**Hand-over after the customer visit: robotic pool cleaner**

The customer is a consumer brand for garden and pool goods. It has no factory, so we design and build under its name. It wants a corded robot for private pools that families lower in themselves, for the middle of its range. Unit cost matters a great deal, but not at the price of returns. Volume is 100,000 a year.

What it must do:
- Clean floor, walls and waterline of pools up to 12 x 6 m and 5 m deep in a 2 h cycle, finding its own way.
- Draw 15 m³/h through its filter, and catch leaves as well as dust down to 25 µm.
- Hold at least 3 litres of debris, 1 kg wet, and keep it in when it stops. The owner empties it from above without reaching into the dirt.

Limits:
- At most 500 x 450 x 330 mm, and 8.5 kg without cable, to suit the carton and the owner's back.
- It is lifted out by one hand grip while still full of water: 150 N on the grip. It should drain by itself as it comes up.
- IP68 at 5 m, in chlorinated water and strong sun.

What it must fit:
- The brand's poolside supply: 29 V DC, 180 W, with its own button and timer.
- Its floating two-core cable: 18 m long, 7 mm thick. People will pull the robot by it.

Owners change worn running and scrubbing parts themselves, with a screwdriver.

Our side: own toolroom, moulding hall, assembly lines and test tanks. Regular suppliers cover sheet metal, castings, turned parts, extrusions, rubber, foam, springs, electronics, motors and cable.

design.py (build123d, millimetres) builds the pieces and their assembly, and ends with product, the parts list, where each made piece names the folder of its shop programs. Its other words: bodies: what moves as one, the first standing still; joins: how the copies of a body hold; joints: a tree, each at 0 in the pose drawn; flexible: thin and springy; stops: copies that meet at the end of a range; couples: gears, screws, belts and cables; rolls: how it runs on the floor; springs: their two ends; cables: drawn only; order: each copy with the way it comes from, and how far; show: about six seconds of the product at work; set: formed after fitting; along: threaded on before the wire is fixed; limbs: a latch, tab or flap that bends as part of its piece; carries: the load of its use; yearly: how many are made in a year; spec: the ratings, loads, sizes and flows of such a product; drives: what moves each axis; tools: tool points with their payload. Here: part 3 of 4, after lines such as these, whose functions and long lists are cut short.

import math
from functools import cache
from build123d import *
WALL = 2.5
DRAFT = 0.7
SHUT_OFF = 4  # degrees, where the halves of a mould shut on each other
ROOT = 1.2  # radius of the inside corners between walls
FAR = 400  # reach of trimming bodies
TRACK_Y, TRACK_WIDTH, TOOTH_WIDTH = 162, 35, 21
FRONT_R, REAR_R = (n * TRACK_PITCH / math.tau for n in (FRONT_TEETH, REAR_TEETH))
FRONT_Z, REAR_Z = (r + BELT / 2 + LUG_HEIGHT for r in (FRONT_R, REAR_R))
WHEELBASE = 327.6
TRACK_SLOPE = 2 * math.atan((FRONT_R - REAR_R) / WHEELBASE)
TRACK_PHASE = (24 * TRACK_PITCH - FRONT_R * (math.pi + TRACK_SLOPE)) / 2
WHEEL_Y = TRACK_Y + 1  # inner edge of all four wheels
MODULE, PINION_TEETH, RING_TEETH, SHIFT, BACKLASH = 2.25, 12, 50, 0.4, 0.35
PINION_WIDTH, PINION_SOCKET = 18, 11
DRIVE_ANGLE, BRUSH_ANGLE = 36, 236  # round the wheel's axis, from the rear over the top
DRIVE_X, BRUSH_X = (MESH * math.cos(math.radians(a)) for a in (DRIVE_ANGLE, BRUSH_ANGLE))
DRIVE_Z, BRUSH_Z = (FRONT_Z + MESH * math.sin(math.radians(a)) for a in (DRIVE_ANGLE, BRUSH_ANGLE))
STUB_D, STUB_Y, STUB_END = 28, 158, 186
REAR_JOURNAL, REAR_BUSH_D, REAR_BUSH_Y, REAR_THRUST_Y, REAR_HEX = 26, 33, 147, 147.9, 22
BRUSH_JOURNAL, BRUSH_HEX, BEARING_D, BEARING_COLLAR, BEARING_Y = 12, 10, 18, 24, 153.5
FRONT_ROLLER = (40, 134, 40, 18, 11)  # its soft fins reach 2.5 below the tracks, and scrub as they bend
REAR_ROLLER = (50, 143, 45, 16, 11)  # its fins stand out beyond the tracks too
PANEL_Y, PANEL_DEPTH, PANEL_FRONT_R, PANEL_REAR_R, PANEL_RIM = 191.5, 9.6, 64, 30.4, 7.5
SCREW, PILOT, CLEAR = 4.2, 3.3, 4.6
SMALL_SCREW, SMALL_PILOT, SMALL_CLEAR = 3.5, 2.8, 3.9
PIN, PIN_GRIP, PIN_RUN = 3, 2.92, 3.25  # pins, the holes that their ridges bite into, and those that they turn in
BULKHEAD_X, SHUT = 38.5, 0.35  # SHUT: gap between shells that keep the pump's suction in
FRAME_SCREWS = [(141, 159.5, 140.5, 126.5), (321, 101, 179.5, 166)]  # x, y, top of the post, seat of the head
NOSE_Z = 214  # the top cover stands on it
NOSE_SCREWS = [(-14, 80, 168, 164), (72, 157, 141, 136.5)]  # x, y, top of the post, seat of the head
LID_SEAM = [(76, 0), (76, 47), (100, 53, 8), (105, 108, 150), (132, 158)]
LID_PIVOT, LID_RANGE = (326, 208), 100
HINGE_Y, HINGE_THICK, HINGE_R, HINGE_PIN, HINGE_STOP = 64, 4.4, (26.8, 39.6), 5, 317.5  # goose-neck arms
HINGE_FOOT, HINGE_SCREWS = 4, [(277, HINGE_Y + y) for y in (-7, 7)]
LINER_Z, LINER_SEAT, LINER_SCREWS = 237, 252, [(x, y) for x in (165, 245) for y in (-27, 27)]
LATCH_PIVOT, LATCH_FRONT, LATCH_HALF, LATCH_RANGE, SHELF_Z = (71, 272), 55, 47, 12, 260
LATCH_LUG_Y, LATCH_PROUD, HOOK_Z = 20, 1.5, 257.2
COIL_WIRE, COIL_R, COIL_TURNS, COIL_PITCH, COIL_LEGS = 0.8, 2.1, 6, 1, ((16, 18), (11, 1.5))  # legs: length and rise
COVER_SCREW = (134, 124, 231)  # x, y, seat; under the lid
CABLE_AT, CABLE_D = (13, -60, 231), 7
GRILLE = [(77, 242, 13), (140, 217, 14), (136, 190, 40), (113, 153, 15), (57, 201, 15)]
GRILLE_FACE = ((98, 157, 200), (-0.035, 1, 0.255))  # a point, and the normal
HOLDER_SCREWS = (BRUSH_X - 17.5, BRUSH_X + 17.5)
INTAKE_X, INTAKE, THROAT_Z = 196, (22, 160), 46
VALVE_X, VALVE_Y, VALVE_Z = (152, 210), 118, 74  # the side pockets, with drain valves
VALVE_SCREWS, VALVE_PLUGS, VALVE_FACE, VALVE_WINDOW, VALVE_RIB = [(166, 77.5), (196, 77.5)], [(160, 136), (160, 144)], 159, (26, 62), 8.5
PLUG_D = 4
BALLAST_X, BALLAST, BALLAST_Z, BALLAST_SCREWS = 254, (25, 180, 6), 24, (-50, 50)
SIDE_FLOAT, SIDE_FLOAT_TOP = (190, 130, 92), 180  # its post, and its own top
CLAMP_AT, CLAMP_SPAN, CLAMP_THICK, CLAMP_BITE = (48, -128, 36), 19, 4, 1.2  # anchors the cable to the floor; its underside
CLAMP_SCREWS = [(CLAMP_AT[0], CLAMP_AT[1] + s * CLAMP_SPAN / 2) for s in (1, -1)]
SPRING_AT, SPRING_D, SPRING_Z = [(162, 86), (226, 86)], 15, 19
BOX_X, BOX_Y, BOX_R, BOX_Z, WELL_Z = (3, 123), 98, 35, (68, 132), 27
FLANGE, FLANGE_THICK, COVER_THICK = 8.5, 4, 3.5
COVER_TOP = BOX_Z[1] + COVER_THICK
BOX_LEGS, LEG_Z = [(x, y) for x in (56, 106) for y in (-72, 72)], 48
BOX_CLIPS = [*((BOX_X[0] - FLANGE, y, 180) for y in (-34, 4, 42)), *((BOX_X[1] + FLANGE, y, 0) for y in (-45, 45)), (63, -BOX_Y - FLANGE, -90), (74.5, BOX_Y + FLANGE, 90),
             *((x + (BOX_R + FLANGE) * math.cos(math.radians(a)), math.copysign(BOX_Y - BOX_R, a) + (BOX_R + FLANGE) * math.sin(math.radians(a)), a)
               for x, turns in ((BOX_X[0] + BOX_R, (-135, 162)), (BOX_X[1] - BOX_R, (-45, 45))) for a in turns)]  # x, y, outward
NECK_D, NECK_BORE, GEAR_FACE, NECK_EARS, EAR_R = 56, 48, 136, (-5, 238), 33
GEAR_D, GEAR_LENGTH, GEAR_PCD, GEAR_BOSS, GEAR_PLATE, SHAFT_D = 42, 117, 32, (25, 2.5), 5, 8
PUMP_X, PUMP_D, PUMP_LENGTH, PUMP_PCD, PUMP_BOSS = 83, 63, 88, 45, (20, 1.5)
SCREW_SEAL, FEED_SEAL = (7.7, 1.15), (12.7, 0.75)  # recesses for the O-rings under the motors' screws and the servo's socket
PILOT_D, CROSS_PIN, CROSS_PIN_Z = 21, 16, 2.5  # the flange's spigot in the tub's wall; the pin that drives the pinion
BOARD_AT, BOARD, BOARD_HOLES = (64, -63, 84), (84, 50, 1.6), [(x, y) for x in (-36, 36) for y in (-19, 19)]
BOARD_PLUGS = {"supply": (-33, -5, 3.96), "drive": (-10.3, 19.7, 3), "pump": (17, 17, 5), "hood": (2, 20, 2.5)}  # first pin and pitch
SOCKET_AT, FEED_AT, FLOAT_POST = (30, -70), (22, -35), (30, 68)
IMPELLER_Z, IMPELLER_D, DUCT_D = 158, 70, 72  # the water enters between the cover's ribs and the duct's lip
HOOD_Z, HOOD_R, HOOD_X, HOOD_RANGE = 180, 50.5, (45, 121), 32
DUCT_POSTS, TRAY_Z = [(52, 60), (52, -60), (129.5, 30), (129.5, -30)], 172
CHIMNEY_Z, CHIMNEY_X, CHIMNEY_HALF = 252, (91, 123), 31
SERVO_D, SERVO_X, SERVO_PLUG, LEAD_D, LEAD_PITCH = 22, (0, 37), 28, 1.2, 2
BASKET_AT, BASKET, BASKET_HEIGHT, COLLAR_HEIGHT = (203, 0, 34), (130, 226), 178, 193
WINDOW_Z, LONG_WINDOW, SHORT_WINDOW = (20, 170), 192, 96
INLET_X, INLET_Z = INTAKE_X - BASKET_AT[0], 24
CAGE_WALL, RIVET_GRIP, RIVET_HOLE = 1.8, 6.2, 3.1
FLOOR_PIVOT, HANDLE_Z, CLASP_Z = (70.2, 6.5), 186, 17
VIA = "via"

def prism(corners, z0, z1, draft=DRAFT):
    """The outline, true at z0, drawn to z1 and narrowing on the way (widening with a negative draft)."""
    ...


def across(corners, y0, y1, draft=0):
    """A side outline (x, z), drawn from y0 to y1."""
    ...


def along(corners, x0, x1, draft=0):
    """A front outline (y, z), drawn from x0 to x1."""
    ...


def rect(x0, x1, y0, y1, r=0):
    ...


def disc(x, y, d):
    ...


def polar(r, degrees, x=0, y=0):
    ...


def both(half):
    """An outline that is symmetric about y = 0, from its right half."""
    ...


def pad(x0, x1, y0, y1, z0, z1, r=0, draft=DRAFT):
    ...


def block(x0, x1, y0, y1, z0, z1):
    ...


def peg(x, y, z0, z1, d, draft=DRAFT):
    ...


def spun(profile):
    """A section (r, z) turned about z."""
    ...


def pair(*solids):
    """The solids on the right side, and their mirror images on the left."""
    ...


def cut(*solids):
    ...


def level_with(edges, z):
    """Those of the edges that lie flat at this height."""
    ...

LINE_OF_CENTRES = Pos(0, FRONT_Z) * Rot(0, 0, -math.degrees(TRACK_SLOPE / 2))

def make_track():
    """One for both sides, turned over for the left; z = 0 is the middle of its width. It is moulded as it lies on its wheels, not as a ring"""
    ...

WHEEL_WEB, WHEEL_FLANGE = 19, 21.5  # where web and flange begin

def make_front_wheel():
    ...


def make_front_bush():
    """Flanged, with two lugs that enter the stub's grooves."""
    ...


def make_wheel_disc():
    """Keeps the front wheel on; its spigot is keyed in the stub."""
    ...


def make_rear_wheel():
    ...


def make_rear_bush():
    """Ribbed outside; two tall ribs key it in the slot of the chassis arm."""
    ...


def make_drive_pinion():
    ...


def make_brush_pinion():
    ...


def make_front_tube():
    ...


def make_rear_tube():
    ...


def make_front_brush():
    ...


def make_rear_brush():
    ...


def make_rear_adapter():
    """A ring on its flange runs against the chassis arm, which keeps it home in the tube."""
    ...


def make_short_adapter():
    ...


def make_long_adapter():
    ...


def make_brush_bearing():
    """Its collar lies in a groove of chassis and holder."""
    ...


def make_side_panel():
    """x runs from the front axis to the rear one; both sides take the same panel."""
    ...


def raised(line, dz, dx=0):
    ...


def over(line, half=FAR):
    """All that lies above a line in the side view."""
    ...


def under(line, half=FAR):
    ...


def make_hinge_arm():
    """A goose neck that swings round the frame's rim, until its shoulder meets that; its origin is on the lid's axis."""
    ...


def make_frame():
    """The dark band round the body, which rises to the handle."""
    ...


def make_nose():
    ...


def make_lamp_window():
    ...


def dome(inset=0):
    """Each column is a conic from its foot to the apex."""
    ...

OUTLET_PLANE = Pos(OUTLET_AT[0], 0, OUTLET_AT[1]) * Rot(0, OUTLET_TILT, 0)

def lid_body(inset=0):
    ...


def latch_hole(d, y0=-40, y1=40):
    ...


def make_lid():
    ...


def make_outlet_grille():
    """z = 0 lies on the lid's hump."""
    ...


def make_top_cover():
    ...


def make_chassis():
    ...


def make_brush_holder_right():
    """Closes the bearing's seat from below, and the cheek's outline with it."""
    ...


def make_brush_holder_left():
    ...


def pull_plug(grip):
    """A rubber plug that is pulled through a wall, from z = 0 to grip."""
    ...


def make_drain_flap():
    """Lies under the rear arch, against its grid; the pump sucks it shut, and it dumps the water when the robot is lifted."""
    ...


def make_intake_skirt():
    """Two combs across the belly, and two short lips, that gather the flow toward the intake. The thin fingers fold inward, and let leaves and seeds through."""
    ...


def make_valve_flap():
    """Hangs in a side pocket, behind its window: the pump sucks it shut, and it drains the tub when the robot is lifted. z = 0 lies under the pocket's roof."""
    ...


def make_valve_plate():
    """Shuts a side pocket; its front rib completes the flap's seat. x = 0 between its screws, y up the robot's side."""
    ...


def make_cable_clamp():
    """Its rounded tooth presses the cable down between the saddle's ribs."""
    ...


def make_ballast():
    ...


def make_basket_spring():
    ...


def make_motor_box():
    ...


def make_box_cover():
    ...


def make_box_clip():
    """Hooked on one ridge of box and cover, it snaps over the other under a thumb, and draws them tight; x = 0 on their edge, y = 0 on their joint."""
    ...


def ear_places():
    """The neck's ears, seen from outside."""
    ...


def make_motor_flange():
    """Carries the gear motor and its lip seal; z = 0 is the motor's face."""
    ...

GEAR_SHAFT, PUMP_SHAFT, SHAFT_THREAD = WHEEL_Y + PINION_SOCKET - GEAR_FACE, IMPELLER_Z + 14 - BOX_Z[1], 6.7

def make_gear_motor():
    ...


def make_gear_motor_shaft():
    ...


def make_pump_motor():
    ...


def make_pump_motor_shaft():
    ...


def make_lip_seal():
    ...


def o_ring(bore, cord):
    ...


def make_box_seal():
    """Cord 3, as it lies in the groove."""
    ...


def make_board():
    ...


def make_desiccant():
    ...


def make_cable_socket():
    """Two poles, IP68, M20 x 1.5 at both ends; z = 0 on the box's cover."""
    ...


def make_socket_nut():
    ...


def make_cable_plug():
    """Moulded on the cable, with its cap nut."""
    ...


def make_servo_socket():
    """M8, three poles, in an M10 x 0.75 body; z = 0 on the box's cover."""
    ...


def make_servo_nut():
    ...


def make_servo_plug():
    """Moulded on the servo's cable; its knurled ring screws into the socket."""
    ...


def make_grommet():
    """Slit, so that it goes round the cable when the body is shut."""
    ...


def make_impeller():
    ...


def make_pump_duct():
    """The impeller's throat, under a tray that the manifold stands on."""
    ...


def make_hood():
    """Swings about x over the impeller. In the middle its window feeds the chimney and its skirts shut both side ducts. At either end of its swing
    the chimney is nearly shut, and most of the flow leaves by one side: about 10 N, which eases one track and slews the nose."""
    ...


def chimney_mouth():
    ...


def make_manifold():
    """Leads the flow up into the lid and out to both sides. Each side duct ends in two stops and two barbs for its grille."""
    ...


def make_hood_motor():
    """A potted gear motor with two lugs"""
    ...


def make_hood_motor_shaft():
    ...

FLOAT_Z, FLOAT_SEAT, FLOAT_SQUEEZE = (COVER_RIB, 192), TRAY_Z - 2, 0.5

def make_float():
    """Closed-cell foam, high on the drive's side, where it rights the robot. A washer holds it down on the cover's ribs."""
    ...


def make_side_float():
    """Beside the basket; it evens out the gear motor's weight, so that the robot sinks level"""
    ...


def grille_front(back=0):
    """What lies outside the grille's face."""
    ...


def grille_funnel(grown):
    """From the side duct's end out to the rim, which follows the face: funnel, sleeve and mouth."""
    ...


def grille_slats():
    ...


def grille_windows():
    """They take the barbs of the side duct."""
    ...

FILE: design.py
def make_grille_right():
    with BuildPart() as room:
        add(list(grille_funnel(0)))
        cut(*grille_slats())
    with BuildPart() as grille:
        add(list(grille_funnel(1.8)[:2]))
        add((across(GRILLE, 120, 190, 0.6) & grille_front(7)) - grille_front())
        fillet(grille.faces().filter_by(Plane(GRILLE_FACE[0], z_dir=GRILLE_FACE[1])).sort_by(Axis.Y)[-1].edges(), 1.4)
        cut(room.part, *grille_windows())
    return grille.part


def make_grille_left():
    with BuildPart() as grille:
        add(make_grille_right().mirror(Plane.XZ))
    return grille.part


LINER_STEP = [(87, CHIMNEY_Z + 0.3), (126, CHIMNEY_Z + 0.3, WALL), (138, LINER_Z), (330, LINER_Z)]
LINER_PLAN = [(138, 118, 10), (220, 119, 200), (284, 104, 20), (309, 70, 8), (311, 40)]
CHANNEL_X, CHANNEL_Y = (88, 320), (39, 48)


def channel_plan(inset):
    (x0, x1), (narrow, wide) = CHANNEL_X, (y - inset for y in CHANNEL_Y)
    return both([(x0 + inset, narrow, 12 - inset), (140, narrow, 60 + inset), (200, wide, 60 - inset), (x1 - inset, wide, 12 - inset)])


def channel_room():
    front, brow, foot, rear = raised(LINER_STEP, WALL, 1)
    with BuildPart() as room:
        add(prism(channel_plan(2.6), LINER_Z, 290, -0.55))
        add(over([front, brow, (*foot, WALL), rear]), mode=Mode.INTERSECT)
        fillet(room.edges(Select.NEW), ROOT)
    return room.part


def make_lid_liner():
    """Its lip shuts the basket's top and holds the coarse basket's rim down. It forms the channel from the manifold to the rear outlet."""
    bx, (length, width) = BASKET_AT[0], (v / 2 - 7.6 for v in BASKET)
    with BuildPart() as liner:
        add(prism(both(LINER_PLAN), LINER_Z, LINER_Z + WALL, 0))
        add(prism(rect(bx - length - 1, bx + length + 1, -width - 1, width + 1, 5), LINER_Z + 1, BASKET_AT[2] + COLLAR_HEIGHT + CAGE_WALL, 1)
            - prism(rect(bx - length + 1.2, bx + length - 1.2, 1.2 - width, width - 1.2, 3), LINER_Z + 1, 220, -1))
        add(pair(pad(bx - length, bx + length, CHANNEL_Y[0] - 0.9, CHANNEL_Y[0] + 0.9, LINER_Z + 1, LINER_Z - 2)))
        fillet([edge for edge in level_with(liner.edges(), LINER_Z) if abs((edge @ 0.5).X - bx) < length + 2 and abs((edge @ 0.5).Y) < width + 2], ROOT)
        add((prism(channel_plan(0), LINER_Z, 290) - under([(80, CHIMNEY_Z + 0.3), *LINER_STEP[1:]])) & (Pos(0, 0, -SHUT) * lid_body(WALL)))
        fillet(level_with(liner.edges(Select.NEW), LINER_Z + WALL), ROOT)
        cut(channel_room())
        cut(Pos(1, 0, WALL) * chimney_mouth(), *pair(*(peg(x, y, LINER_Z, LINER_Z + WALL, SMALL_CLEAR, 0) for x, y in HINGE_SCREWS)))
        with Locations(*LINER_SCREWS):
            add(peg(0, 0, LINER_Z + 1, LINER_SEAT, 12.4))
            fillet(liner.edges(Select.NEW), ROOT)
            cut(spun([(0, LINER_Z), (4.3, LINER_Z), (4.15, LINER_SEAT - WALL, 0.6), (0, LINER_SEAT - WALL)]), peg(0, 0, LINER_Z, LINER_SEAT, SMALL_CLEAR, 0))
    return liner.part


def latch_dome(inset=0):
    return Pos(0, 0, LATCH_PROUD) * dome(inset)


def latch_room():
    """Under the plate, but for the two cheeks that hold the pin."""
    (x, z), x0, y = LATCH_PIVOT, LATCH_FRONT, LATCH_LUG_Y + 4.3
    cheek = across([(x0, 266), (x, z - 3.8), (x + 5, z - 3), (x + 5, 285), (x0, 285)], y - 1, y + 5) & pad(x0, 80, y + 0.1, y + 3.9, 265, 285, draft=-0.55)
    return (latch_dome(WALL) & pad(x0 + 2.4, 90, -60, 60, 264, 290)).cut(*pair(cheek))


def make_latch():
    """Pressed down at its front, it draws its hooks back, until its tails meet the lid. The barbs lie under the pin, so a pull can't undo them."""
    (x, z), x0, x1, y = LATCH_PIVOT, LATCH_FRONT, LID_SEAM[0][0], LATCH_LUG_Y + 4.3
    hook = [(x, z - 2), (x, HOOK_Z), (x - 2.2, HOOK_Z), (x - 2.15, HOOK_Z - 0.8), (x + 1, 251), (x + 4, 251), (x + 4.6, z - 2)]
    tail = [(x + 4, z - 3.1), (x + 15, z - 0.4), (x + 15, z + 2.3), (x + 4, z + 2.3)]
    with BuildPart() as latch:
        add(latch_dome() & pad(x0, x1 + 1, -LATCH_HALF, LATCH_HALF, 265, 290))
        cut(*(block(x0 - 1, x1 + 2, v - 0.6, v + 0.6, 266, 290) - Pos(0, 0, -0.4) * latch_dome() for v in range(-35, 36, 10)))  # grip
        cut(latch_room(), block(x1 - 0.05, FAR, -FAR, FAR, 0, FAR))
        add(pair(across(hook, y, y + 4) & pad(60, 80, y + 0.25, y + 3.75, z, 250, draft=0.55), across(tail, y + 0.3, y + 3.7)))
        cut(latch_hole(PIN_GRIP, -50, 50))
    return latch.part


def coil_legs():
    """Where each leg leaves the coil, and the way that it runs; the coil's axis is y."""
    (_, rear), (_, front) = COIL_LEGS
    half = COIL_TURNS * COIL_PITCH / 2
    flat = lambda r, a, y=0: Vector(polar(r, a)[0], y, polar(r, a)[1])
    return (flat(COIL_R, 90 + rear, half), flat(1, rear)), (flat(COIL_R, 90 - front, -half), flat(1, 180 - front))


def make_latch_spring():
    """Round the latch's pin: one leg presses on the lid's tongue, the other on the latch."""
    with BuildPart() as spring:
        with BuildSketch(Plane.XZ):
            Circle(COIL_R + COIL_WIRE / 2)
            Circle(COIL_R - COIL_WIRE / 2, mode=Mode.SUBTRACT)
        extrude(amount=(COIL_TURNS * COIL_PITCH + COIL_WIRE) / 2, both=True)
        for (foot, way), (length, _) in zip(coil_legs(), COIL_LEGS):
            with BuildSketch(Plane(foot, z_dir=way)):
                Circle(COIL_WIRE / 2 - 0.02)
            extrude(amount=length)
    return spring.part


# ---------------------------------------------------------------- filter basket

BASKET_LEAN = 0.6
WINDOW_MID, WINDOW_HIGH = sum(WINDOW_Z) / 2, WINDOW_Z[1] - WINDOW_Z[0]


def basket_plan(inset, r=9):
    length, width = (v / 2 - inset for v in BASKET)
    return rect(-length, length, -width, width, max(r - inset, 2))


def basket_side(k):
    """The middle of window k (rear, right, front, left) on the wall's inner face; z points outward and y up."""
    return Rot(0, 0, 90 * k) * Pos(BASKET[k % 2] / 2 - WALL, 0, WALL) * Rot(0, -BASKET_LEAN, 0) * Pos(0, 0, WINDOW_MID - WALL) * Plane.YZ.location


def basket_room():
    return prism(basket_plan(WALL), WALL, BASKET_HEIGHT - WALL, BASKET_LEAN).fuse(prism(basket_plan(8.7, 14), BASKET_HEIGHT - 4, COLLAR_HEIGHT, BASKET_LEAN))


def floor_pin_holes(d, end=100):
    return pair(across(disc(*FLOOR_PIVOT, d), 70, end))


def handle_holes(d, end=70):
    return [along(disc(0, HANDLE_Z, d), s * 50, s * end) for s in (1, -1)]


def basket_trim():
    """A rim round the top, and at each corner two ribs with a short peg at head and foot between them."""
    (length, width), skin = (v / 2 for v in BASKET), prism(basket_plan(-1.2), WALL, BASKET_HEIGHT, BASKET_LEAN)
    ribs = block(length - 6, FAR, width - 13, width - 11, 0, FAR), block(length - 13, length - 11, width - 6, FAR, 0, FAR)
    pegs = [across(rect(0, FAR, *zs), 0, FAR) & (Pos(length, width) * Rot(0, 0, 45) * block(-9, 0, -1.5, 1.5, 0, FAR)) for zs in ((WALL, 24), (150, FAR))]
    corner = [skin & room for room in (*ribs, *pegs)]
    return [skin & block(-FAR, FAR, -FAR, FAR, WINDOW_Z[1] + 2, FAR), *pair(*corner, *(part.mirror(Plane.YZ) for part in corner))]


def make_basket_frame():
    length, (px, pz) = BASKET[0] / 2, FLOOR_PIVOT
    with BuildPart() as frame:
        add([prism(basket_plan(0), WALL, BASKET_HEIGHT, BASKET_LEAN), prism(basket_plan(6.3, 14), BASKET_HEIGHT - 1, COLLAR_HEIGHT, BASKET_LEAN)])
        add(basket_trim())
        add(pair(across([(length - 1, pz - 3.2), (px, pz - 3.2), (px + 3.2, pz, VIA), (px, pz + 3.2), (length - 1, pz + 5)], 76, 81)))
        add(across([(0.5 - length, CLASP_Z), (-length - 1.6, CLASP_Z), (-length - 1.6, CLASP_Z - 0.8), (0.5 - length, CLASP_Z - 7)], -7, 7))  # barb for the floor's clasp
        cut(basket_room())
        cut(*(basket_side(k) * pad(-w / 2, w / 2, -WINDOW_HIGH / 2, WINDOW_HIGH / 2, -1, 4, 3, 0) for k, w in enumerate((LONG_WINDOW, SHORT_WINDOW) * 2)))
        cut(*floor_pin_holes(PIN_RUN), *handle_holes(PIN_RUN))
    return frame.part


MESH_THICK, PANEL_RIB = 0.3, 4.5


def filter_mesh(width):
    with BuildPart() as mesh:
        with BuildSketch():
            RectangleRounded(width - 5, WINDOW_HIGH - 5, 2)
        extrude(amount=MESH_THICK)
    return mesh.part


def panel_barbs(width, bays):
    """Their places on a filter panel's upper and lower edge; y points outward."""
    return [Rot(0, 0, a) * Pos(s * (width - 7) * (bays - 1) / bays / 2, WINDOW_HIGH / 2 - 0.15) for s in (1, -1) for a in (0, 180)]


def filter_panel(width, bays):
    """A ribbed frame that is moulded onto its mesh. It snaps into a window from inside, and the flow presses its flange home."""
    w, h = width / 2 - 0.15, WINDOW_HIGH / 2 - 0.15
    step = (2 * w - 7) / bays
    with BuildPart() as panel:
        add([pad(-w, w, -h, h, 0, WALL, 3, 0), pad(-w - 2.5, w + 2.5, -h - 2.5, h + 2.5, 0, -1.6, 4, 0), pad(2.4 - w, w - 2.4, 2.4 - h, h - 2.4, 0, -PANEL_RIB, 2, 1)])
        bay = rect(1.3 - step / 2, step / 2 - 1.3, 3 - h / 2, h / 2 - 3, 1.5)
        with GridLocations(step, h - 3.5, bays, 2):
            cut(prism(bay, 0, WALL, 0), prism(bay, 0, -PANEL_RIB, -1))
        with Locations((0, h - 4.5)):
            with GridLocations(step, 0, bays - 1, 1):
                add(prism([(-7.5, 0), (-4.5, -9, 3), (4.5, -9, 3), (7.5, 0)], 0, WALL, 0))  # a tab at the head of each rib
        with Locations(*panel_barbs(width, bays)):
            add(along(raised([(-1.8, -0.2), (-1.8, 2.4), (-0.5, 2.4), (0.8, 0.6), (0.8, 0.05), (0, 0.05), (0, -0.2)], WALL), -7, 7))
            cut(pad(-7.5, 7.5, 0, 3, 0, -2, draft=-3))
        cut(filter_mesh(width))
    return panel.part


def make_long_panel():
    return filter_panel(LONG_WINDOW, 4)


def make_short_panel():
    return filter_panel(SHORT_WINDOW, 3)


def make_long_mesh():
    return filter_mesh(LONG_WINDOW)


def make_short_mesh():
    return filter_mesh(SHORT_WINDOW)


INLET_PLUGS = [(INLET_X - 22, y) for y in (-60, -20, 20, 60)]


def inlet_collar(inset):
    """Stands over the tub's throat; its front is widened to a shelf for the flap."""
    length, width = (v / 2 + 4.8 - inset for v in INTAKE)
    return pad(INLET_X - length - 12, INLET_X + length, -width, width, 0, INLET_Z - inset, 5 - inset, 1)


def inlet_sleeve():
    """Inside the collar: it fits round the throat, so that little water passes the filter by. The shelf is hollow too."""
    length, width = (v / 2 + 2.6 for v in INTAKE)
    x0, x1 = INLET_X - length, INLET_X + length
    return (pad(x0, x1, -width, width, 0, INLET_Z - 2.2, 4, 0.7), pad(x0 - 1, x1 + 1, -width - 1, width + 1, 0, 2, 5, 30),
            pad(x0 - 12, x0 - 2.2, -width, width, 0, INLET_Z - 2.2, 2.8, 1))


def inlet_mouth():
    length, width = (v / 2 for v in INTAKE)
    return pad(INLET_X - length, INLET_X + length, -width, width, INLET_Z - 4, INLET_Z + 1, 2, 0)


def clasp_window():
    return pad(-BASKET[0] / 2 - 4, -BASKET[0] / 2 - 0.15, -7.3, 7.3, CLASP_Z + 0.05, -1, draft=-SHUT_OFF)


def make_basket_floor():
    length, (px, pz) = BASKET[0] / 2, FLOOR_PIVOT
    with BuildPart() as floor:
        add([prism(basket_plan(0), 0, WALL, 0), inlet_collar(0)])
        add(pair(across([(length - 1, 0), (px + 3.2, 0), (px + 3.2, pz), (px, pz + 3.2, VIA), (px - 3.2, pz), (px - 3.2, WALL), (length - 1, WALL)], 81.3, 86.3)))
        add(across([(1 - length, 0), (-length - 1.6, 0), (-length - 1.8, CLASP_Z + 5), (-length - 3.4, CLASP_Z + 11),
                    (-length - 2, CLASP_Z + 11), (-length - 0.25, CLASP_Z + 5), (-length - 0.1, WALL), (1 - length, WALL)], -12, 12))
        cut(*inlet_sleeve(), clasp_window())
        cut(inlet_mouth(), *floor_pin_holes(PIN_GRIP), *(peg(x, y, INLET_Z - 3, INLET_Z, PLUG_D, 0) for x, y in INLET_PLUGS))
    return floor.part


def make_inlet_flap():
    """The flow lifts it; it keeps the dirt in when the pump stops."""
    length, width = (v / 2 + 3.5 for v in INTAKE)
    with BuildPart() as flap:
        add(pad(INLET_X - length - 12, INLET_X + length, -width, width, INLET_Z, INLET_Z + 1.2, 3, 0))
        with Locations(*(Pos(x, y, INLET_Z) * Rot(180, 0, 0) for x, y in INLET_PLUGS)):
            add(pull_plug(2.2))
    return flap.part


def handle_grooves(depth=0.6):
    """Two along the outside of each leg."""
    x = BASKET[0] / 2 - 2.3 - depth
    return [block(*sorted((s * x, s * FAR)), 18, 96, z - 0.8, z + 0.8) for s in (1, -1) for z in (HANDLE_Z - 3.4, HANDLE_Z + 1.4)]


def handle_dimples(depth=0.6):
    """A row along the grip."""
    return [across(disc(x, HANDLE_Z - 1, 3.2), BASKET[1] / 2 - 1.3 - depth, FAR) for x in range(-45, 46, 10)]


def make_basket_handle():
    """A bail that lies round one half of the collar, on two rivets."""
    length, width = (v / 2 - 5.8 for v in BASKET)
    with BuildPart() as handle:
        add(pad(-length - 3.6, length + 3.6, -40, width + 4.6, BASKET_HEIGHT + 0.1, HANDLE_Z + 6, 10))
        cut(pad(-length, length, -60, width + 1, BASKET_HEIGHT, HANDLE_Z + 7, 6.4, -DRAFT))
        add(along([(0, HANDLE_Z - 6), (-6, HANDLE_Z, VIA), (0, HANDLE_Z + 6), (120, HANDLE_Z + 6), (120, BASKET_HEIGHT), (12, BASKET_HEIGHT)], -80, 80), mode=Mode.INTERSECT)
        cut(*handle_holes(RIVET_HOLE), *handle_grooves(), *handle_dimples())
    return handle.part


CAGE_Z, CAGE_LEAN, CAGE_INSET, CAGE_FLOOR = (WALL + 0.5, COLLAR_HEIGHT + CAGE_WALL), 1.2, 10.3, 24

COLLAR_GATE, GATE_RELIEF = BASKET[1] / 2 - 7.65, 0.8  # the basket frame's gates lie on its collar; the rim clears their stubs


def cage_body(inset):
    return prism(basket_plan(CAGE_INSET + inset, 18), CAGE_Z[1], CAGE_Z[0] + inset, CAGE_LEAN)


def cage_windows():
    """Open down through the edge of the floor, between tapering ribs."""
    length, width = (v / 2 for v in BASKET)
    top = CAGE_Z[1] - 22
    return [*(pad(x0, x1, y - 19.5, y + 19.5, 0, top, draft=0.55) for x0, x1 in ((length - 18, 80), (-80, 18 - length)) for y in range(-72, 73, 48)),
            *pair(*(pad(x - 13, x + 13, width - 18, 120, 0, top, draft=0.55) for x in (-30, 0, 30)))]


def make_coarse_basket():
    """Hangs by its rim on the collar, and lifts out by two ears. Its bottom is open, so the basket's floor empties both."""
    top, width = CAGE_Z[1], BASKET[1] / 2 - CAGE_INSET
    with BuildPart() as cage:
        add([cage_body(0), prism(basket_plan(6.5, 14), top, COLLAR_HEIGHT, 0)])
        cut(cage_body(CAGE_WALL))
        add(pair(pad(-20, 20, width - CAGE_WALL, width, top, top + 6.5) & across(rect(-19, 19, top - 6, top + 6, 4), 0, FAR)))
        cut(*cage_windows(), prism(basket_plan(CAGE_FLOOR), 0, 8, 0))
        cut(*pair(block(-2.5, 2.5, COLLAR_GATE - 1.3, FAR, COLLAR_HEIGHT, COLLAR_HEIGHT + GATE_RELIEF)))
    return cage.part


def make_coarse_mesh():
    with BuildPart() as mesh:
        add(cage_body(CAGE_WALL) & block(-FAR, FAR, -FAR, FAR, 0, CAGE_Z[1] - 16))
        cut(prism(basket_plan(CAGE_INSET + CAGE_WALL + MESH_THICK, 18), CAGE_Z[1], 0, CAGE_LEAN))
    return mesh.part


# ---------------------------------------------------------------- standard parts

def tapping_screw(d, length):
    head = 1.9 * d
    with BuildPart() as screw:
        add(spun([(0, -length), (0.1 * d, -length), (d / 2, 0.8 * d - length), (d / 2, 0), (head / 2, 0), (head / 2, 0.48 * d), (0.62 * d, 0.83 * d), (0, 0.83 * d)]))
        with PolarLocations(0, 2, 0, 180):
            cut(block(-0.5 * d, 0.5 * d, -0.1 * d, 0.1 * d, 0.35 * d, d))
    return screw.part


def machine_screw(length, collar=0):
    """ISO 7045 M4, or with a collar DIN 967"""
    with BuildPart() as screw:
        add(spun([(0, -length), (1.55, -length), (2, 0.5 - length), (2, 0), (4, 0), (4, 1.4), (2.45, 3.1), (0, 3.1)]))
        if collar:
            add(peg(0, 0, 0, 1.1, collar, 0))
        with PolarLocations(0, 2, 0, 180):
            cut(block(-2, 2, -0.4, 0.4, 1.2, 4))
    return screw.part


def plain_washer(d, thick):
    with BuildPart() as washer:
        add(spun([(2.15, 0), (d / 2, 0), (d / 2, thick), (2.15, thick)]))
    return washer.part


def rivet():
    """Semi-tubular, as set; z = 0 under its head."""
    end = -RIVET_GRIP
    with BuildPart() as pin:
        add(spun([(0, 0.9), (1.5, 0.7, VIA), (2.75, 0.2), (2.75, 0), (PIN / 2, 0), (PIN / 2, end), (2.25, end), (1.65, end - 0.6, VIA), (1.05, end), (1.05, end + 0.4), (0, end + 0.6)]))
    return pin.part


def dowel(length):
    """The ridges of the grooved pins, 3.2 across, are left off"""
    with BuildPart() as pin:
        Cylinder(PIN / 2, length, align=(Align.CENTER, Align.CENTER, Align.MIN))
        chamfer(pin.edges().filter_by(GeomType.CIRCLE), 0.3)
    return pin.part


# ---------------------------------------------------------------- assembly

def axle(x, y, z, side=1, turn=0):
    """A piece whose z points outward on that side, turned from the rear over the top."""
    return Pos(x, side * y, z) * Rot(0, -turn, 0) * Rot(-90 * side, 0, 0)


def pinion_turn(angle):
    return angle + (FRONT_TURN - angle) * RING_TEETH / PINION_TEETH


def mirrored(places):
    return [(p[0], s * p[1], *p[2:]) for p in places for s in SIDES]


# The brushes' soft fins are drawn unbent, with their tips on the floor. About 20 N folds them: on land its weight does,
# and under water the top jet and the suction, so that the whole tracks bear and the fins press on the floor
TAIL_UP = math.degrees(math.asin((REAR_ROLLER[2] - REAR_Z - FRONT_ROLLER[2] + BRUSH_Z) / (WHEELBASE - BRUSH_X)))
STANCE = Pos(BRUSH_X, 0, FRONT_ROLLER[2]) * Rot(0, -TAIL_UP, 0) * Pos(-BRUSH_X, 0, -BRUSH_Z)
SIDES = (1, -1)  # copy 1 is on the right, copy 2 on the left
FRONT_TURN = math.degrees(TRACK_PHASE / FRONT_R) - 90
REAR_TURN = math.degrees((TRACK_PHASE - WHEELBASE) / REAR_R) - 90
DRIVE_TURN, BRUSH_TURN = pinion_turn(DRIVE_ANGLE), pinion_turn(BRUSH_ANGLE)
TURNED_OVER = LINE_OF_CENTRES * Rot(180, 0, 0) * LINE_OF_CENTRES.inverse()
UPWARD = Rot(180, 0, 0)  # a screw that is driven from below
GEAR_AT, PUMP_AT, IN_BASKET = axle(DRIVE_X, GEAR_FACE, DRIVE_Z), Pos(PUMP_X, 0, BOX_Z[1]), Pos(*BASKET_AT)
MOTOR_SEATS = [*(GEAR_AT * Pos(*polar(GEAR_PCD / 2, a), GEAR_PLATE) for a in range(45, 360, 90)), *(PUMP_AT * Pos(*polar(PUMP_PCD / 2, a), COVER_THICK) for a in range(45, 360, 90))]
FLOAT_SEATS = Pos(*FLOAT_POST, FLOAT_SEAT), Pos(*SIDE_FLOAT)
ON_LATCH_PIN = Pos(LATCH_PIVOT[0], 0, LATCH_PIVOT[1])
VALVE_MIDDLE = sum(x for x, _ in VALVE_SCREWS) / 2
FLAP_AT = (VALVE_PLUGS[0][0], sum(y for _, y in VALVE_PLUGS) / 2, VALVE_Z - WALL)

if __name__ == "__main__":
    track, front_wheel, rear_wheel, panel = make_track(), make_front_wheel(), make_rear_wheel(), make_side_panel()
    front_bush, rear_bush, keeper, rear_adapter, bearing = make_front_bush(), make_rear_bush(), make_wheel_disc(), make_rear_adapter(), make_brush_bearing()
    valve_flap, valve_plate, spring, clip, lip_seal = make_valve_flap(), make_valve_plate(), make_basket_spring(), make_box_clip(), make_lip_seal()
    long_panel, short_panel, long_mesh, short_mesh = make_long_panel(), make_short_panel(), make_long_mesh(), make_short_mesh()
    screw, long_screw, small_screw = tapping_screw(SCREW, 16), tapping_screw(SCREW, 25), tapping_screw(SMALL_SCREW, 13)
    short_screw, board_screw, hinge_screw = tapping_screw(SMALL_SCREW, 9.5), tapping_screw(2.9, 9.5), tapping_screw(SMALL_SCREW, 16)
    motor_screw, shaft_screw, screw_seal, wide_washer = machine_screw(10, collar=10), machine_screw(8), o_ring(4, 1.5), plain_washer(12, 1)
    hinge_arm, hinge_pin, handle_rivet = make_hinge_arm(), dowel(12), rivet()
    assembly = Compound(children=[
        STANCE * make_chassis(),  # Chassis-1
        STANCE * make_frame(),  # Frame-1
        STANCE * make_nose(),  # Nose-1
        STANCE * make_lamp_window(),  # Lamp window-1
        STANCE * make_top_cover(),  # Top cover-1
        STANCE * make_grille_right(),  # Right grille-1
        STANCE * make_grille_left(),  # Left grille-1
        STANCE * make_lid(),  # Lid-1
        STANCE * make_lid_liner(),  # Lid liner-1
        STANCE * OUTLET_PLANE * make_outlet_grille(),  # Outlet grille-1
        STANCE * make_latch(),  # Latch-1
        *[STANCE * Pos(0, s * (TRACK_Y + TRACK_WIDTH / 2), 0) * Rot(90, 0, 0) * p * track for s, p in zip(SIDES, (Pos(), TURNED_OVER))],  # Track
        *[STANCE * axle(0, WHEEL_Y, FRONT_Z, s, FRONT_TURN) * front_wheel for s in SIDES],  # Front wheel
        *[STANCE * axle(0, STUB_Y, FRONT_Z, s) * front_bush for s in SIDES],  # Front bush
        *[STANCE * axle(0, STUB_END, FRONT_Z, s) * keeper for s in SIDES],  # Wheel disc
        *[STANCE * axle(WHEELBASE, WHEEL_Y, REAR_Z, s, REAR_TURN) * rear_wheel for s in SIDES],  # Rear wheel
        *[STANCE * axle(WHEELBASE, REAR_BUSH_Y, REAR_Z, s) * rear_bush for s in SIDES],  # Rear bush
        *[STANCE * axle(WHEELBASE, REAR_ROLLER[1], REAR_Z, s, REAR_TURN) * rear_adapter for s in SIDES],  # Rear adapter
        STANCE * axle(WHEELBASE, 0, REAR_Z, 1, REAR_TURN) * Rot(0, 90, 0) * make_rear_tube(),  # Rear tube-1
        STANCE * axle(WHEELBASE, 0, REAR_Z, 1, REAR_TURN) * make_rear_brush(),  # Rear brush-1
        STANCE * axle(BRUSH_X, 0, BRUSH_Z, 1, BRUSH_TURN) * Rot(0, 90, 0) * make_front_tube(),  # Front tube-1
        STANCE * axle(BRUSH_X, 0, BRUSH_Z, 1, BRUSH_TURN) * make_front_brush(),  # Front brush-1
        STANCE * axle(BRUSH_X, FRONT_ROLLER[1], BRUSH_Z, 1, BRUSH_TURN) * make_long_adapter(),  # Long adapter-1
        STANCE * axle(BRUSH_X, FRONT_ROLLER[1], BRUSH_Z, -1, BRUSH_TURN) * make_short_adapter(),  # Short adapter-1
        *[STANCE * axle(BRUSH_X, BEARING_Y, BRUSH_Z, s) * bearing for s in SIDES],  # Brush bearing
        STANCE * make_brush_holder_right(),  # Right holder-1
        STANCE * make_brush_holder_left(),  # Left holder-1
        STANCE * axle(BRUSH_X, WHEEL_Y, BRUSH_Z, 1, BRUSH_TURN) * make_brush_pinion(),  # Brush pinion-1
        STANCE * axle(DRIVE_X, WHEEL_Y, DRIVE_Z, 1, DRIVE_TURN) * make_drive_pinion(),  # Drive pinion-1
        *[STANCE * axle(0, PANEL_Y, FRONT_Z, s, -math.degrees(TRACK_SLOPE / 2)) * panel for s in SIDES],  # Side panel
        STANCE * make_drain_flap(),  # Drain flap-1
        STANCE * make_intake_skirt(),  # Intake skirt-1
        *[STANCE * Pos(*p) * valve_flap for p in mirrored([FLAP_AT])],  # Valve flap
        *[STANCE * Pos(VALVE_MIDDLE, s * VALVE_FACE) * Rot(0, 0, 90 + 90 * s) * Rot(90, 0, 0) * valve_plate for s in SIDES],  # Valve plate
        STANCE * Pos(BALLAST_X, 0, BALLAST_Z) * make_ballast(),  # Ballast-1
        *[STANCE * Pos(x, y, SPRING_Z) * spring for x, y in SPRING_AT],  # Basket spring
        STANCE * make_motor_box(),  # Motor box-1
        STANCE * make_box_cover(),  # Box cover-1
        STANCE * Pos(0, 0, BOX_Z[1] - 1.15) * make_box_seal(),  # Box seal-1
        *[STANCE * Pos(x, y, BOX_Z[1]) * Rot(0, 0, a) * Rot(90, 0, 0) * clip for x, y, a in BOX_CLIPS],  # Box clip
        STANCE * GEAR_AT * make_motor_flange(),  # Motor flange-1
        STANCE * GEAR_AT * Pos(0, 0, -1.7) * o_ring(47, 2.5),  # Flange seal-1
        STANCE * GEAR_AT * make_gear_motor(),  # Gear motor-1
        STANCE * axle(DRIVE_X, GEAR_FACE, DRIVE_Z, 1, DRIVE_TURN) * make_gear_motor_shaft(),  # Gear motor shaft-1
        STANCE * PUMP_AT * make_pump_motor(),  # Pump motor-1
        STANCE * PUMP_AT * make_pump_motor_shaft(),  # Pump motor shaft-1
        *[STANCE * p * lip_seal for p in (GEAR_AT * Pos(0, 0, GEAR_PLATE), PUMP_AT * Pos(0, 0, COVER_THICK))],  # Lip seal
        STANCE * Pos(*BOARD_AT) * make_board(),  # Control board-1
        STANCE * Pos(*BOARD_AT[:2], BOX_Z[0] + 3) * make_desiccant(),  # Desiccant-1
        STANCE * Pos(*SOCKET_AT, COVER_TOP) * make_cable_socket(),  # Cable socket-1
        STANCE * Pos(*SOCKET_AT, COVER_TOP + 0.75) * o_ring(22.6, 2),  # Socket seal-1
        STANCE * Pos(*SOCKET_AT, BOX_Z[1] - 5) * make_socket_nut(),  # Socket nut-1
        STANCE * Pos(*SOCKET_AT, COVER_TOP) * make_cable_plug(),  # Cable plug-1
        STANCE * Pos(*FEED_AT, COVER_TOP) * make_servo_socket(),  # Servo socket-1
        STANCE * Pos(*FEED_AT, COVER_TOP - FEED_SEAL[1] / 2) * o_ring(10, 1),  # Servo seal-1
        STANCE * Pos(*FEED_AT, BOX_Z[1] - 2.5) * make_servo_nut(),  # Servo nut-1
        STANCE * Pos(*FEED_AT, COVER_TOP) * make_servo_plug(),  # Servo plug-1
        STANCE * Pos(*CLAMP_AT) * make_cable_clamp(),  # Cable clamp-1
        STANCE * Pos(*CABLE_AT) * make_grommet(),  # Cable grommet-1
        STANCE * Pos(PUMP_X, 0, IMPELLER_Z) * make_impeller(),  # Impeller-1
        STANCE * make_pump_duct(),  # Pump duct-1

        STANCE * Pos(0, 0, HOOD_Z) * make_hood(),  # Hood-1
        STANCE * make_hood_motor(),  # Hood motor-1
        STANCE * make_hood_motor_shaft(),  # Hood motor shaft-1
        STANCE * make_manifold(),  # Manifold-1
        STANCE * make_float(),  # Float-1
        STANCE * make_side_float(),  # Side float-1
        STANCE * IN_BASKET * make_basket_frame(),  # Basket frame-1
        STANCE * IN_BASKET * make_basket_floor(),  # Basket floor-1
        STANCE * IN_BASKET * make_inlet_flap(),  # Inlet flap-1
        STANCE * IN_BASKET * make_basket_handle(),  # Basket handle-1
        STANCE * IN_BASKET * make_coarse_basket(),  # Coarse basket-1
        STANCE * IN_BASKET * make_coarse_mesh(),  # Coarse mesh-1
        *[STANCE * IN_BASKET * basket_side(k) * long_panel for k in (0, 2)],  # Long panel
        *[STANCE * IN_BASKET * basket_side(k) * long_mesh for k in (0, 2)],  # Long mesh
        *[STANCE * IN_BASKET * basket_side(k) * short_panel for k in (1, 3)],  # Short panel
        *[STANCE * IN_BASKET * basket_side(k) * short_mesh for k in (1, 3)],  # Short mesh
        *[STANCE * Pos(LID_PIVOT[0], s * HINGE_Y, LID_PIVOT[1]) * hinge_arm for s in SIDES],  # Hinge arm
        STANCE * axle(DRIVE_X, WHEEL_Y + CROSS_PIN_Z, DRIVE_Z, 1, DRIVE_TURN) * Pos(0, CROSS_PIN / 2) * Rot(90, 0, 0) * dowel(CROSS_PIN),  # Drive pin-1
        STANCE * axle(LATCH_PIVOT[0], -27.5, LATCH_PIVOT[1]) * dowel(55),  # Latch pin-1
        STANCE * ON_LATCH_PIN * make_latch_spring(),  # Latch spring-1
        *[STANCE * IN_BASKET * axle(FLOOR_PIVOT[0], 74.3, FLOOR_PIVOT[1], s) * hinge_pin for s in SIDES],  # Floor pin
        *[STANCE * IN_BASKET * Pos(s * (BASKET[0] / 2 - 8.95), 0, HANDLE_Z) * Rot(0, -90 * s, 0) * handle_rivet for s in SIDES],  # Handle rivet
        *[STANCE * axle(0, STUB_END - WALL, FRONT_Z, s) * screw for s in SIDES],  # Front wheel screw
        *[STANCE * axle(WHEELBASE, WHEEL_Y + WHEEL_FLANGE + WALL, REAR_Z, s) * screw for s in SIDES],  # Rear wheel screw
        STANCE * axle(BRUSH_X, WHEEL_Y + PINION_SOCKET + WALL, BRUSH_Z) * screw,  # Pinion screw-1
        *[STANCE * Pos(x, s * BEARING_Y, BRUSH_Z - 3.5) * UPWARD * screw for s in SIDES for x in HOLDER_SCREWS],  # Holder screw
        *[STANCE * Pos(x, y, head) * UPWARD * long_screw for x, y, _, head in mirrored(FRAME_SCREWS)],  # Frame screw
        *[STANCE * Pos(x, y, head) * UPWARD * screw for x, y, _, head in mirrored(NOSE_SCREWS)],  # Nose screw
        *[STANCE * Pos(x, y, LEG_Z - 3) * UPWARD * screw for x, y in BOX_LEGS],  # Box screw
        *[STANCE * GEAR_AT * Pos(x, y, 4) * screw for x, y in ear_places()],  # Flange screw
        *[STANCE * Pos(x, y, CLAMP_AT[2] + CLAMP_THICK) * screw for x, y in CLAMP_SCREWS],  # Clamp screw
        *[STANCE * p * wide_washer for p in FLOAT_SEATS],  # Float washer
        *[STANCE * p * Pos(0, 0, 1) * screw for p in FLOAT_SEATS],  # Float screw
        *[STANCE * Pos(x, y, LINER_Z - HINGE_FOOT) * UPWARD * hinge_screw for x, y in mirrored(HINGE_SCREWS)],  # Hinge screw
        *[STANCE * Pos(x, y, HOOD_Z + 3) * long_screw for x, y in DUCT_POSTS],  # Manifold screw
        *[STANCE * Pos(x, y, z + WALL) * small_screw for x, y, z in mirrored([COVER_SCREW])],  # Cover screw
        *[STANCE * Pos(x, y, LINER_SEAT - WALL) * UPWARD * small_screw for x, y in LINER_SCREWS],  # Liner screw
        *[STANCE * Pos(BALLAST_X, y, BALLAST_Z + BALLAST[2]) * small_screw for y in BALLAST_SCREWS],  # Ballast screw
        *[STANCE * axle(x, VALVE_FACE + WALL, z, s) * short_screw for s in SIDES for x, z in VALVE_SCREWS],  # Valve screw
        *[STANCE * Pos(*BOARD_AT) * Pos(x, y, BOARD[2]) * board_screw for x, y in BOARD_HOLES],  # Board screw
        *[STANCE * p * Pos(0, 0, -SCREW_SEAL[1] / 2) * screw_seal for p in MOTOR_SEATS],  # Screw seal
        *[STANCE * p * motor_screw for p in MOTOR_SEATS],  # Motor screw
        *[STANCE * p * shaft_screw for p in (axle(DRIVE_X, WHEEL_Y + PINION_SOCKET + WALL, DRIVE_Z), Pos(PUMP_X, 0, IMPELLER_Z + 16.5))],  # Shaft screw
    ])


def made(name, material, finish, **more):
    return {name: {"folder": name.lower().replace(" ", "_"), "material": material, "finish": finish, **more}}


def each(names, what):
    return {name: dict(what) for name in names}


def copies(name, *numbers):
    return [f"{name}-{n}" for n in numbers]


def thread(male, d, pitch, x, y, z0, z1):
    return {"male": male, "d": d, "pitch": pitch, "from": [x, y, z0], "to": [x, y, z1]}


def face_holes(pcd):
    return [thread(False, 4, 0.7, *polar(pcd / 2, a), 0, -8) for a in range(45, 360, 90)]


def spot(*point):
    return list((STANCE * Pos(*point)).position)


def heading(way):
    return list(Vector(spot(*way)) - STANCE.position)


def put(names, way, travel):
    return {"put": [names] if isinstance(names, str) else names, "from": heading(way), "travel": travel}


def put_along(name, *moves):
    return {"put": [name], "path": [heading(move) for move in moves]}


def wrapped(name):
    return {"put": [name], "in_place": "wound"}


def both_sides(name, travel, count=1):
    return [put(copies(name, *range(1 + k * count, 1 + (k + 1) * count)), way, travel) for k, way in enumerate((RIGHT, LEFT))]


def hinge(name, on, at, axis, **more):
    return {"name": name, "type": "hinge", "on": on, "moves": name, "at": spot(*at), "axis": heading(axis), **more}


def lifted_out(name, on, travel):
    return {"name": name, "type": "slide", "on": on, "moves": name, "at": spot(*BASKET_AT), "axis": heading(UP), "range": [0, travel],
            "comes_out": True, "after": LID_OPEN, "holds_by": "hand"}


def leg_tip(k):
    foot, way = coil_legs()[k]
    return spot(*(ON_LATCH_PIN.position + foot + way * COIL_LEGS[k][0]))


def wire(d, colour, *points):
    return {"d": d, "finish": f"{colour} plastic", "through": [["chassis", spot(*p[:3]), heading(p[3])] for p in points]}


def on_board(plug, pin):
    x, y, pitch = BOARD_PLUGS[plug]
    return (BOARD_AT[0] + x + pin * pitch, BOARD_AT[1] + y, BOARD_AT[2] + BOARD[2])


def from_plug(plug, pin, way=(0, 0, 1)):
    x, y, z = on_board(plug, pin)
    return [(x, y, z, way), (x, y, z + 17, way)]


def down_the_well(pin):
    """Over the board's edge, and down between the pump motor and its well."""
    x, y, z = on_board("pump", pin)
    side = -PUMP_D / 2 - 1.15
    return [(x, (y + side) / 2, z + 23.5, RIGHT), (x, side, z + 17, DOWN), (x, side, 45.5, DOWN)]


def supply_loop(pin):
    """From the socket, in a loop over the board that lets the cover be lifted by a hand's height."""
    (x, y), z, r, far = SOCKET_AT, 112, 12 - 3 * pin, 84
    x += 6 * pin - 3
    return [(x, y, COVER_TOP - 15, DOWN), (x + 11, y - r / 3, z, (1, -0.3, 0)), (far, y - r, z, REAR), (far + r, y, z, RIGHT), (far, y + r, z, FRONT),
            (on_board("supply", pin)[0] + 12, y + r / 2, z, (-1, -0.3, 0))]


def servo_loop(pin):
    """From the servo's socket, in a loop that hangs beside the board."""
    (x, y), aside = FEED_AT, (pin - 1) * LEAD_PITCH
    x += aside
    return [(x, y, COVER_TOP - 14.5, DOWN), (x, y + 2, 90, DOWN), (x, y + 12, 80, RIGHT), (x, y + 22, 90, UP), (x, y + 21, 108, UP),
            (38, y + 10, 122 - aside, (1, -0.8, 0)), (on_board("hood", pin)[0] - 9, y - 6, 117, (1, -0.3, -0.5))]


def round_the_clamp():
    """Over from the plug, down, round under the clamp and up to the grommet, so that no pull reaches the plug."""
    (x, y, z), (px, py), r = CLAMP_AT, SOCKET_AT, 24
    z, top = z - CABLE_D / 2, COVER_TOP + 34
    rise = math.dist((px, py), (x + r, y)) / 2
    return [(px, py, top, UP), ((px + x + r) / 2, (py + y) / 2, top + rise, (x + r - px, y - py, 0)), (x + r, y, top, DOWN), (x + r, y, z + r, DOWN), (x, y, z, FRONT),
            (x - r, y, z + r, UP), (x - r, y + 2, 125, UP), (*CABLE_AT[:2], NOSE_Z, UP)]


GEAR_TAIL = GEAR_FACE - GEAR_LENGTH - 4
UP, DOWN, RIGHT, LEFT, REAR, FRONT = (0, 0, 1), (0, 0, -1), (0, 1, 0), (0, -1, 0), (1, 0, 0), (-1, 0, 0)
GREY, DARK, WHITE, BLUE, BLACK = "#4a4d51 plastic", "#35383c plastic", "#f1f1f0 plastic", "#2f5fae plastic", "black plastic"
POM, STAINLESS = "acetal (POM)", {"material": "stainless steel 316", "finish": "stainless steel"}
GEAR_MOTOR = "planetary gear motor 42 mm, 24 V 2.8 A, 110 rpm, 2.7 N m, with a long stainless shaft on two ball bearings, 300 N side load"
PUMP_MOTOR = "brushed DC motor 63 mm, 24 V 4.5 A 80 W, 2800 rpm, 0.27 N m, ball bearings, stainless shaft"
HOOD_MOTOR = "sealed servo gear motor 22 mm, IP68, 5 V 0.5 A, 0.4 N m"
LID_OPEN, CLASP_RANGE = {"latch": LATCH_RANGE, "lid": LID_RANGE}, 8
BASKET_LIFT, BASKET_CLEAR = 230, 520  # out of the body; clear of the open lid

product = {
    "name": "Robotic pool cleaner",
    "yearly": 100000,
    "pieces": {
        **made("Chassis", "ASA", DARK), **made("Frame", "ASA", GREY), **made("Nose", "ASA", WHITE), **made("Top cover", "ASA", WHITE),
        **made("Lid", "ASA", WHITE), **made("Lid liner", "ASA", WHITE), **made("Outlet grille", "ASA", BLUE), **made("Latch", POM, BLUE), **made("Hinge arm", POM, WHITE),
        **made("Latch spring", "stainless spring steel 301", "stainless steel", flexible=True),
        **made("Right grille", "ASA", BLUE), **made("Left grille", "ASA", BLUE), **made("Lamp window", "PC", "clear"), **made("Side panel", "ASA", GREY),
        **made("Track", "TPU", BLUE), **made("Front wheel", POM, DARK), **made("Rear wheel", POM, DARK),
        **made("Front bush", POM, WHITE), **made("Rear bush", POM, WHITE), **made("Wheel disc", POM, DARK), **made("Brush bearing", POM, WHITE),
        **made("Rear adapter", "ASA", DARK), **made("Long adapter", "ASA", DARK), **made("Short adapter", "ASA", DARK),
        **made("Front tube", "PVC", GREY), **made("Rear tube", "PVC", GREY),
        **made("Front brush", "TPE", BLUE), **made("Rear brush", "TPE", BLUE),
        **made("Right holder", "PP-GF30", DARK), **made("Left holder", "PP-GF30", DARK), **made("Brush pinion", POM, WHITE), **made("Drive pinion", POM, WHITE),
        **made("Drain flap", "rubber EPDM", "black rubber"), **made("Intake skirt", "TPE", "black rubber"), **made("Valve flap", "rubber EPDM", "black rubber"),
        **made("Valve plate", "PP", DARK), **made("Cable clamp", "PP-GF30", BLACK), **made("Ballast", "stainless steel 316", "stainless steel"), **made("Basket spring", "stainless steel 304", "stainless steel"),
        **made("Motor box", "PP-GF30", BLACK), **made("Box cover", "PP-GF30", BLACK), **made("Motor flange", "PP-GF30", BLACK), **made("Box clip", POM, WHITE),
        **made("Control board", "FR4", "green"), **made("Impeller", "PP-GF30", BLACK), **made("Pump duct", "PP", BLACK), **made("Hood", POM, BLACK),
        **made("Manifold", "PP", BLACK), **made("Float", "foam", "black foam"), **made("Side float", "foam", "black foam"),
        **made("Basket frame", "PP", WHITE), **made("Basket floor", "PP", WHITE), **made("Basket handle", "PP", WHITE), **made("Inlet flap", "rubber EPDM", "black rubber"),
        **made("Long panel", "PP", WHITE), **made("Short panel", "PP", WHITE), **made("Coarse basket", "PP", WHITE),
        **each(("Long mesh", "Short mesh"), {"bought": "polyester filter mesh, 20 um, cut to size", "material": "fabric", "finish": "light grey fabric"}),
        "Coarse mesh": {"bought": "polypropylene mesh sleeve, 100 um", "material": "PP", "finish": "white fabric", "flexible": True, "grams": 12},
        "Gear motor": {"bought": GEAR_MOTOR, "material": "steel", "finish": "zinc steel", "grams": 690, "threads": face_holes(GEAR_PCD)},
        "Gear motor shaft": {"bought": GEAR_MOTOR, "material": "stainless steel 316", "finish": "stainless steel", "grams": 18, "threads": [thread(False, 4, 0.7, 0, 0, GEAR_SHAFT, GEAR_SHAFT - SHAFT_THREAD)]},
        "Pump motor": {"bought": PUMP_MOTOR, "material": "steel", "finish": "zinc steel", "grams": 1050, "threads": face_holes(PUMP_PCD)},
        "Pump motor shaft": {"bought": PUMP_MOTOR, "material": "stainless steel 316", "finish": "stainless steel", "grams": 16, "threads": [thread(False, 4, 0.7, 0, 0, PUMP_SHAFT, PUMP_SHAFT - SHAFT_THREAD)]},
        "Hood motor": {"bought": HOOD_MOTOR, "material": "PBT-GF30", "finish": BLACK, "grams": 38},
        "Hood motor shaft": {"bought": HOOD_MOTOR, "material": "stainless steel 316", "finish": "stainless steel", "grams": 2},
        "Lip seal": {"bought": "rotary shaft seal 8 x 16 x 7, double lip, FKM, greased", "material": "rubber FKM", "finish": "black rubber", "grams": 2},
        "Box seal": {"bought": "O-ring 184 x 3, EPDM, 50 Shore A", "material": "rubber EPDM", "finish": "black rubber"},
        "Flange seal": {"bought": "ORING 47x2.5", "material": "rubber EPDM"},
        "Socket seal": {"bought": "ORING 22.6x2", "material": "rubber EPDM"},
        "Servo seal": {"bought": "ORING 10x1", "material": "rubber EPDM"},
        "Servo socket": {"bought": "panel socket M8, 3 poles, IP68, 60 V 3 A, stainless", **STAINLESS, "grams": 6,
                         "threads": [thread(True, 10, 0.75, 0, 0, 0, -12), thread(False, 8, 1, 0, 0, 3, -4)]},
        "Servo nut": {"bought": "panel nut M10 x 0.75, stainless", **STAINLESS, "threads": [thread(False, 10, 0.75, 0, 0, 0, 2.5)]},
        "Servo plug": {"bought": "cable plug M8, 3 poles, IP68, 60 V 3 A, moulded on the servo's cable", "material": "PA6-GF30", "finish": BLACK, "grams": 5,
                       "threads": [thread(True, 8, 1, 0, 0, -3.5, 3)]},
        "Cable grommet": {"bought": "slit rubber grommet, 7 mm cable in 16 mm hole, EPDM", "material": "rubber EPDM", "finish": "black rubber"},
        "Cable socket": {"bought": "panel socket, 2 poles, IP68, 30 V 10 A, M20", "material": "PA6-GF30", "finish": BLACK, "grams": 14,
                         "threads": [thread(True, 20, 1.5, 0, 0, 0, -11), thread(True, 20, 1.5, 0, 0, 4, 14)]},
        "Socket nut": {"bought": "lock nut M20 x 1.5, polyamide", "material": "PA6", "finish": BLACK, "threads": [thread(False, 20, 1.5, 0, 0, 0, 5)]},
        "Cable plug": {"bought": "cable plug with cap nut, 2 poles, IP68, 30 V 10 A, on 18 m of floating cable", "material": "PA6-GF30", "finish": BLACK, "grams": 18,
                       "threads": [thread(False, 20, 1.5, 0, 0, 5, 14)]},
        "Desiccant": {"bought": "silica gel pouch, 5 g", "material": "card", "finish": "tan", "grams": 6},
        "Screw seal": {"bought": "ORING 4x1.5", "material": "rubber EPDM"},
        "Float washer": {"bought": "large or penny washer ISO7093 M4, 12 x 1, stainless", **STAINLESS},
        "Drive pin": {"bought": "ISO2338 3x16", "material": "stainless steel 316"},
        "Floor pin": {"bought": "half-length grooved pin ISO 8741 3 x 12", **STAINLESS},
        "Handle rivet": {"bought": "semi-tubular rivet 3 x 8, oval head, stainless, grips 6.2", **STAINLESS, "set": True},
        "Latch pin": {"bought": "hinge pin 3 x 55, grooved at one end", **STAINLESS},
        **each((f"{n} screw" for n in ("Front wheel", "Rear wheel", "Pinion", "Holder", "Nose", "Box", "Flange", "Clamp", "Float")), {"bought": "TAPPING 4.2x16", "material": "stainless steel 316"}),
        **each(("Manifold screw", "Frame screw"), {"bought": "TAPPING 4.2x25", "material": "stainless steel 316"}),
        **each(("Cover screw", "Liner screw", "Ballast screw"), {"bought": "TAPPING 3.5x13", "material": "stainless steel 316"}),
        "Hinge screw": {"bought": "TAPPING 3.5x16", "material": "stainless steel 316"},
        "Valve screw": {"bought": "TAPPING 3.5x9.5", "material": "stainless steel 316"},
        "Board screw": {"bought": "TAPPING 2.9x9.5"},
        # These two have a locking patch on the thread
        "Motor screw": {"bought": "pan head screw with collar DIN 967 M4 x 10, A4", **STAINLESS, "threads": [thread(True, 4, 0.7, 0, 0, 0, -10)]},
        "Shaft screw": {"bought": "ISO7045 M4x8", "material": "stainless steel 316"},
    },
    "bodies": {
        "chassis": ["Chassis-1"],
        "drive": ["Gear motor shaft-1", "Drive pin-1", "Drive pinion-1", "Shaft screw-1"],
        "right wheel": ["Front wheel-1"],
        "left wheel": ["Front wheel-2"],
        "rear roller": ["Rear tube-1", "Rear brush-1", *(c for n in ("Rear adapter", "Rear wheel", "Rear wheel screw") for c in copies(n, 1, 2))],
        "brush": ["Front tube-1", "Front brush-1", "Long adapter-1", "Short adapter-1", "Brush pinion-1", "Pinion screw-1"],
        "impeller": ["Pump motor shaft-1", "Impeller-1", "Shaft screw-2"],
        "hood": ["Hood-1", "Hood motor shaft-1"],
        "lid": ["Lid-1", "Lid liner-1", "Outlet grille-1", "Latch spring-1", *copies("Liner screw", 1, 2, 3, 4), *copies("Hinge arm", 1, 2), *copies("Hinge screw", 1, 2, 3, 4)],
        "latch": ["Latch-1", "Latch pin-1"],
        "coarse basket": ["Coarse basket-1", "Coarse mesh-1"],
        "basket": ["Basket frame-1", *(c for n in ("Long panel", "Long mesh", "Short panel", "Short mesh") for c in copies(n, 1, 2))],
        "basket handle": ["Basket handle-1", *copies("Handle rivet", 1, 2)],
        "basket floor": ["Basket floor-1", "Inlet flap-1", *copies("Floor pin", 1, 2)],
    },
    "joins": [
        *([c, "Chassis-1", "snap"] for c in ("Drain flap-1", "Intake skirt-1", *copies("Valve flap", 1, 2), *copies("Side panel", 1, 2))),
        *([c, "Chassis-1", "press"] for c in copies("Basket spring", 1, 2)),  # the end coil is wound 0.5 smaller, and springs onto its peg
        *([c, half, "snap"] for c in copies("Box clip", *range(1, len(BOX_CLIPS) + 1)) for half in ("Box cover-1", "Motor box-1")),
        ["Lip seal-1", "Motor flange-1", "press"], ["Lip seal-2", "Box cover-1", "press"],
        ["Latch pin-1", "Latch-1", "press"], ["Cable grommet-1", "Top cover-1", "snap"], ["Top cover-1", "Nose-1", "snap"], ["Right grille-1", "Manifold-1", "snap"], ["Left grille-1", "Manifold-1", "snap"],
        ["Lamp window-1", "Nose-1", "glue"], ["Outlet grille-1", "Lid-1", "weld"],  # by solvent and by ultrasound
        ["Front brush-1", "Front tube-1", "snap"], ["Rear brush-1", "Rear tube-1", "snap"],
        *([c, "Basket floor-1", "press"] for c in copies("Floor pin", 1, 2)), *([c, "Basket handle-1", "stake"] for c in copies("Handle rivet", 1, 2)),
        *([f"{size} mesh-{n}", f"{size} panel-{n}", "overmould"] for size in ("Long", "Short") for n in (1, 2)),
        *([f"{size} panel-{n}", "Basket frame-1", "snap"] for size in ("Long", "Short") for n in (1, 2)),
        ["Inlet flap-1", "Basket floor-1", "snap"],
        ["Coarse mesh-1", "Coarse basket-1", "weld"],
    ],
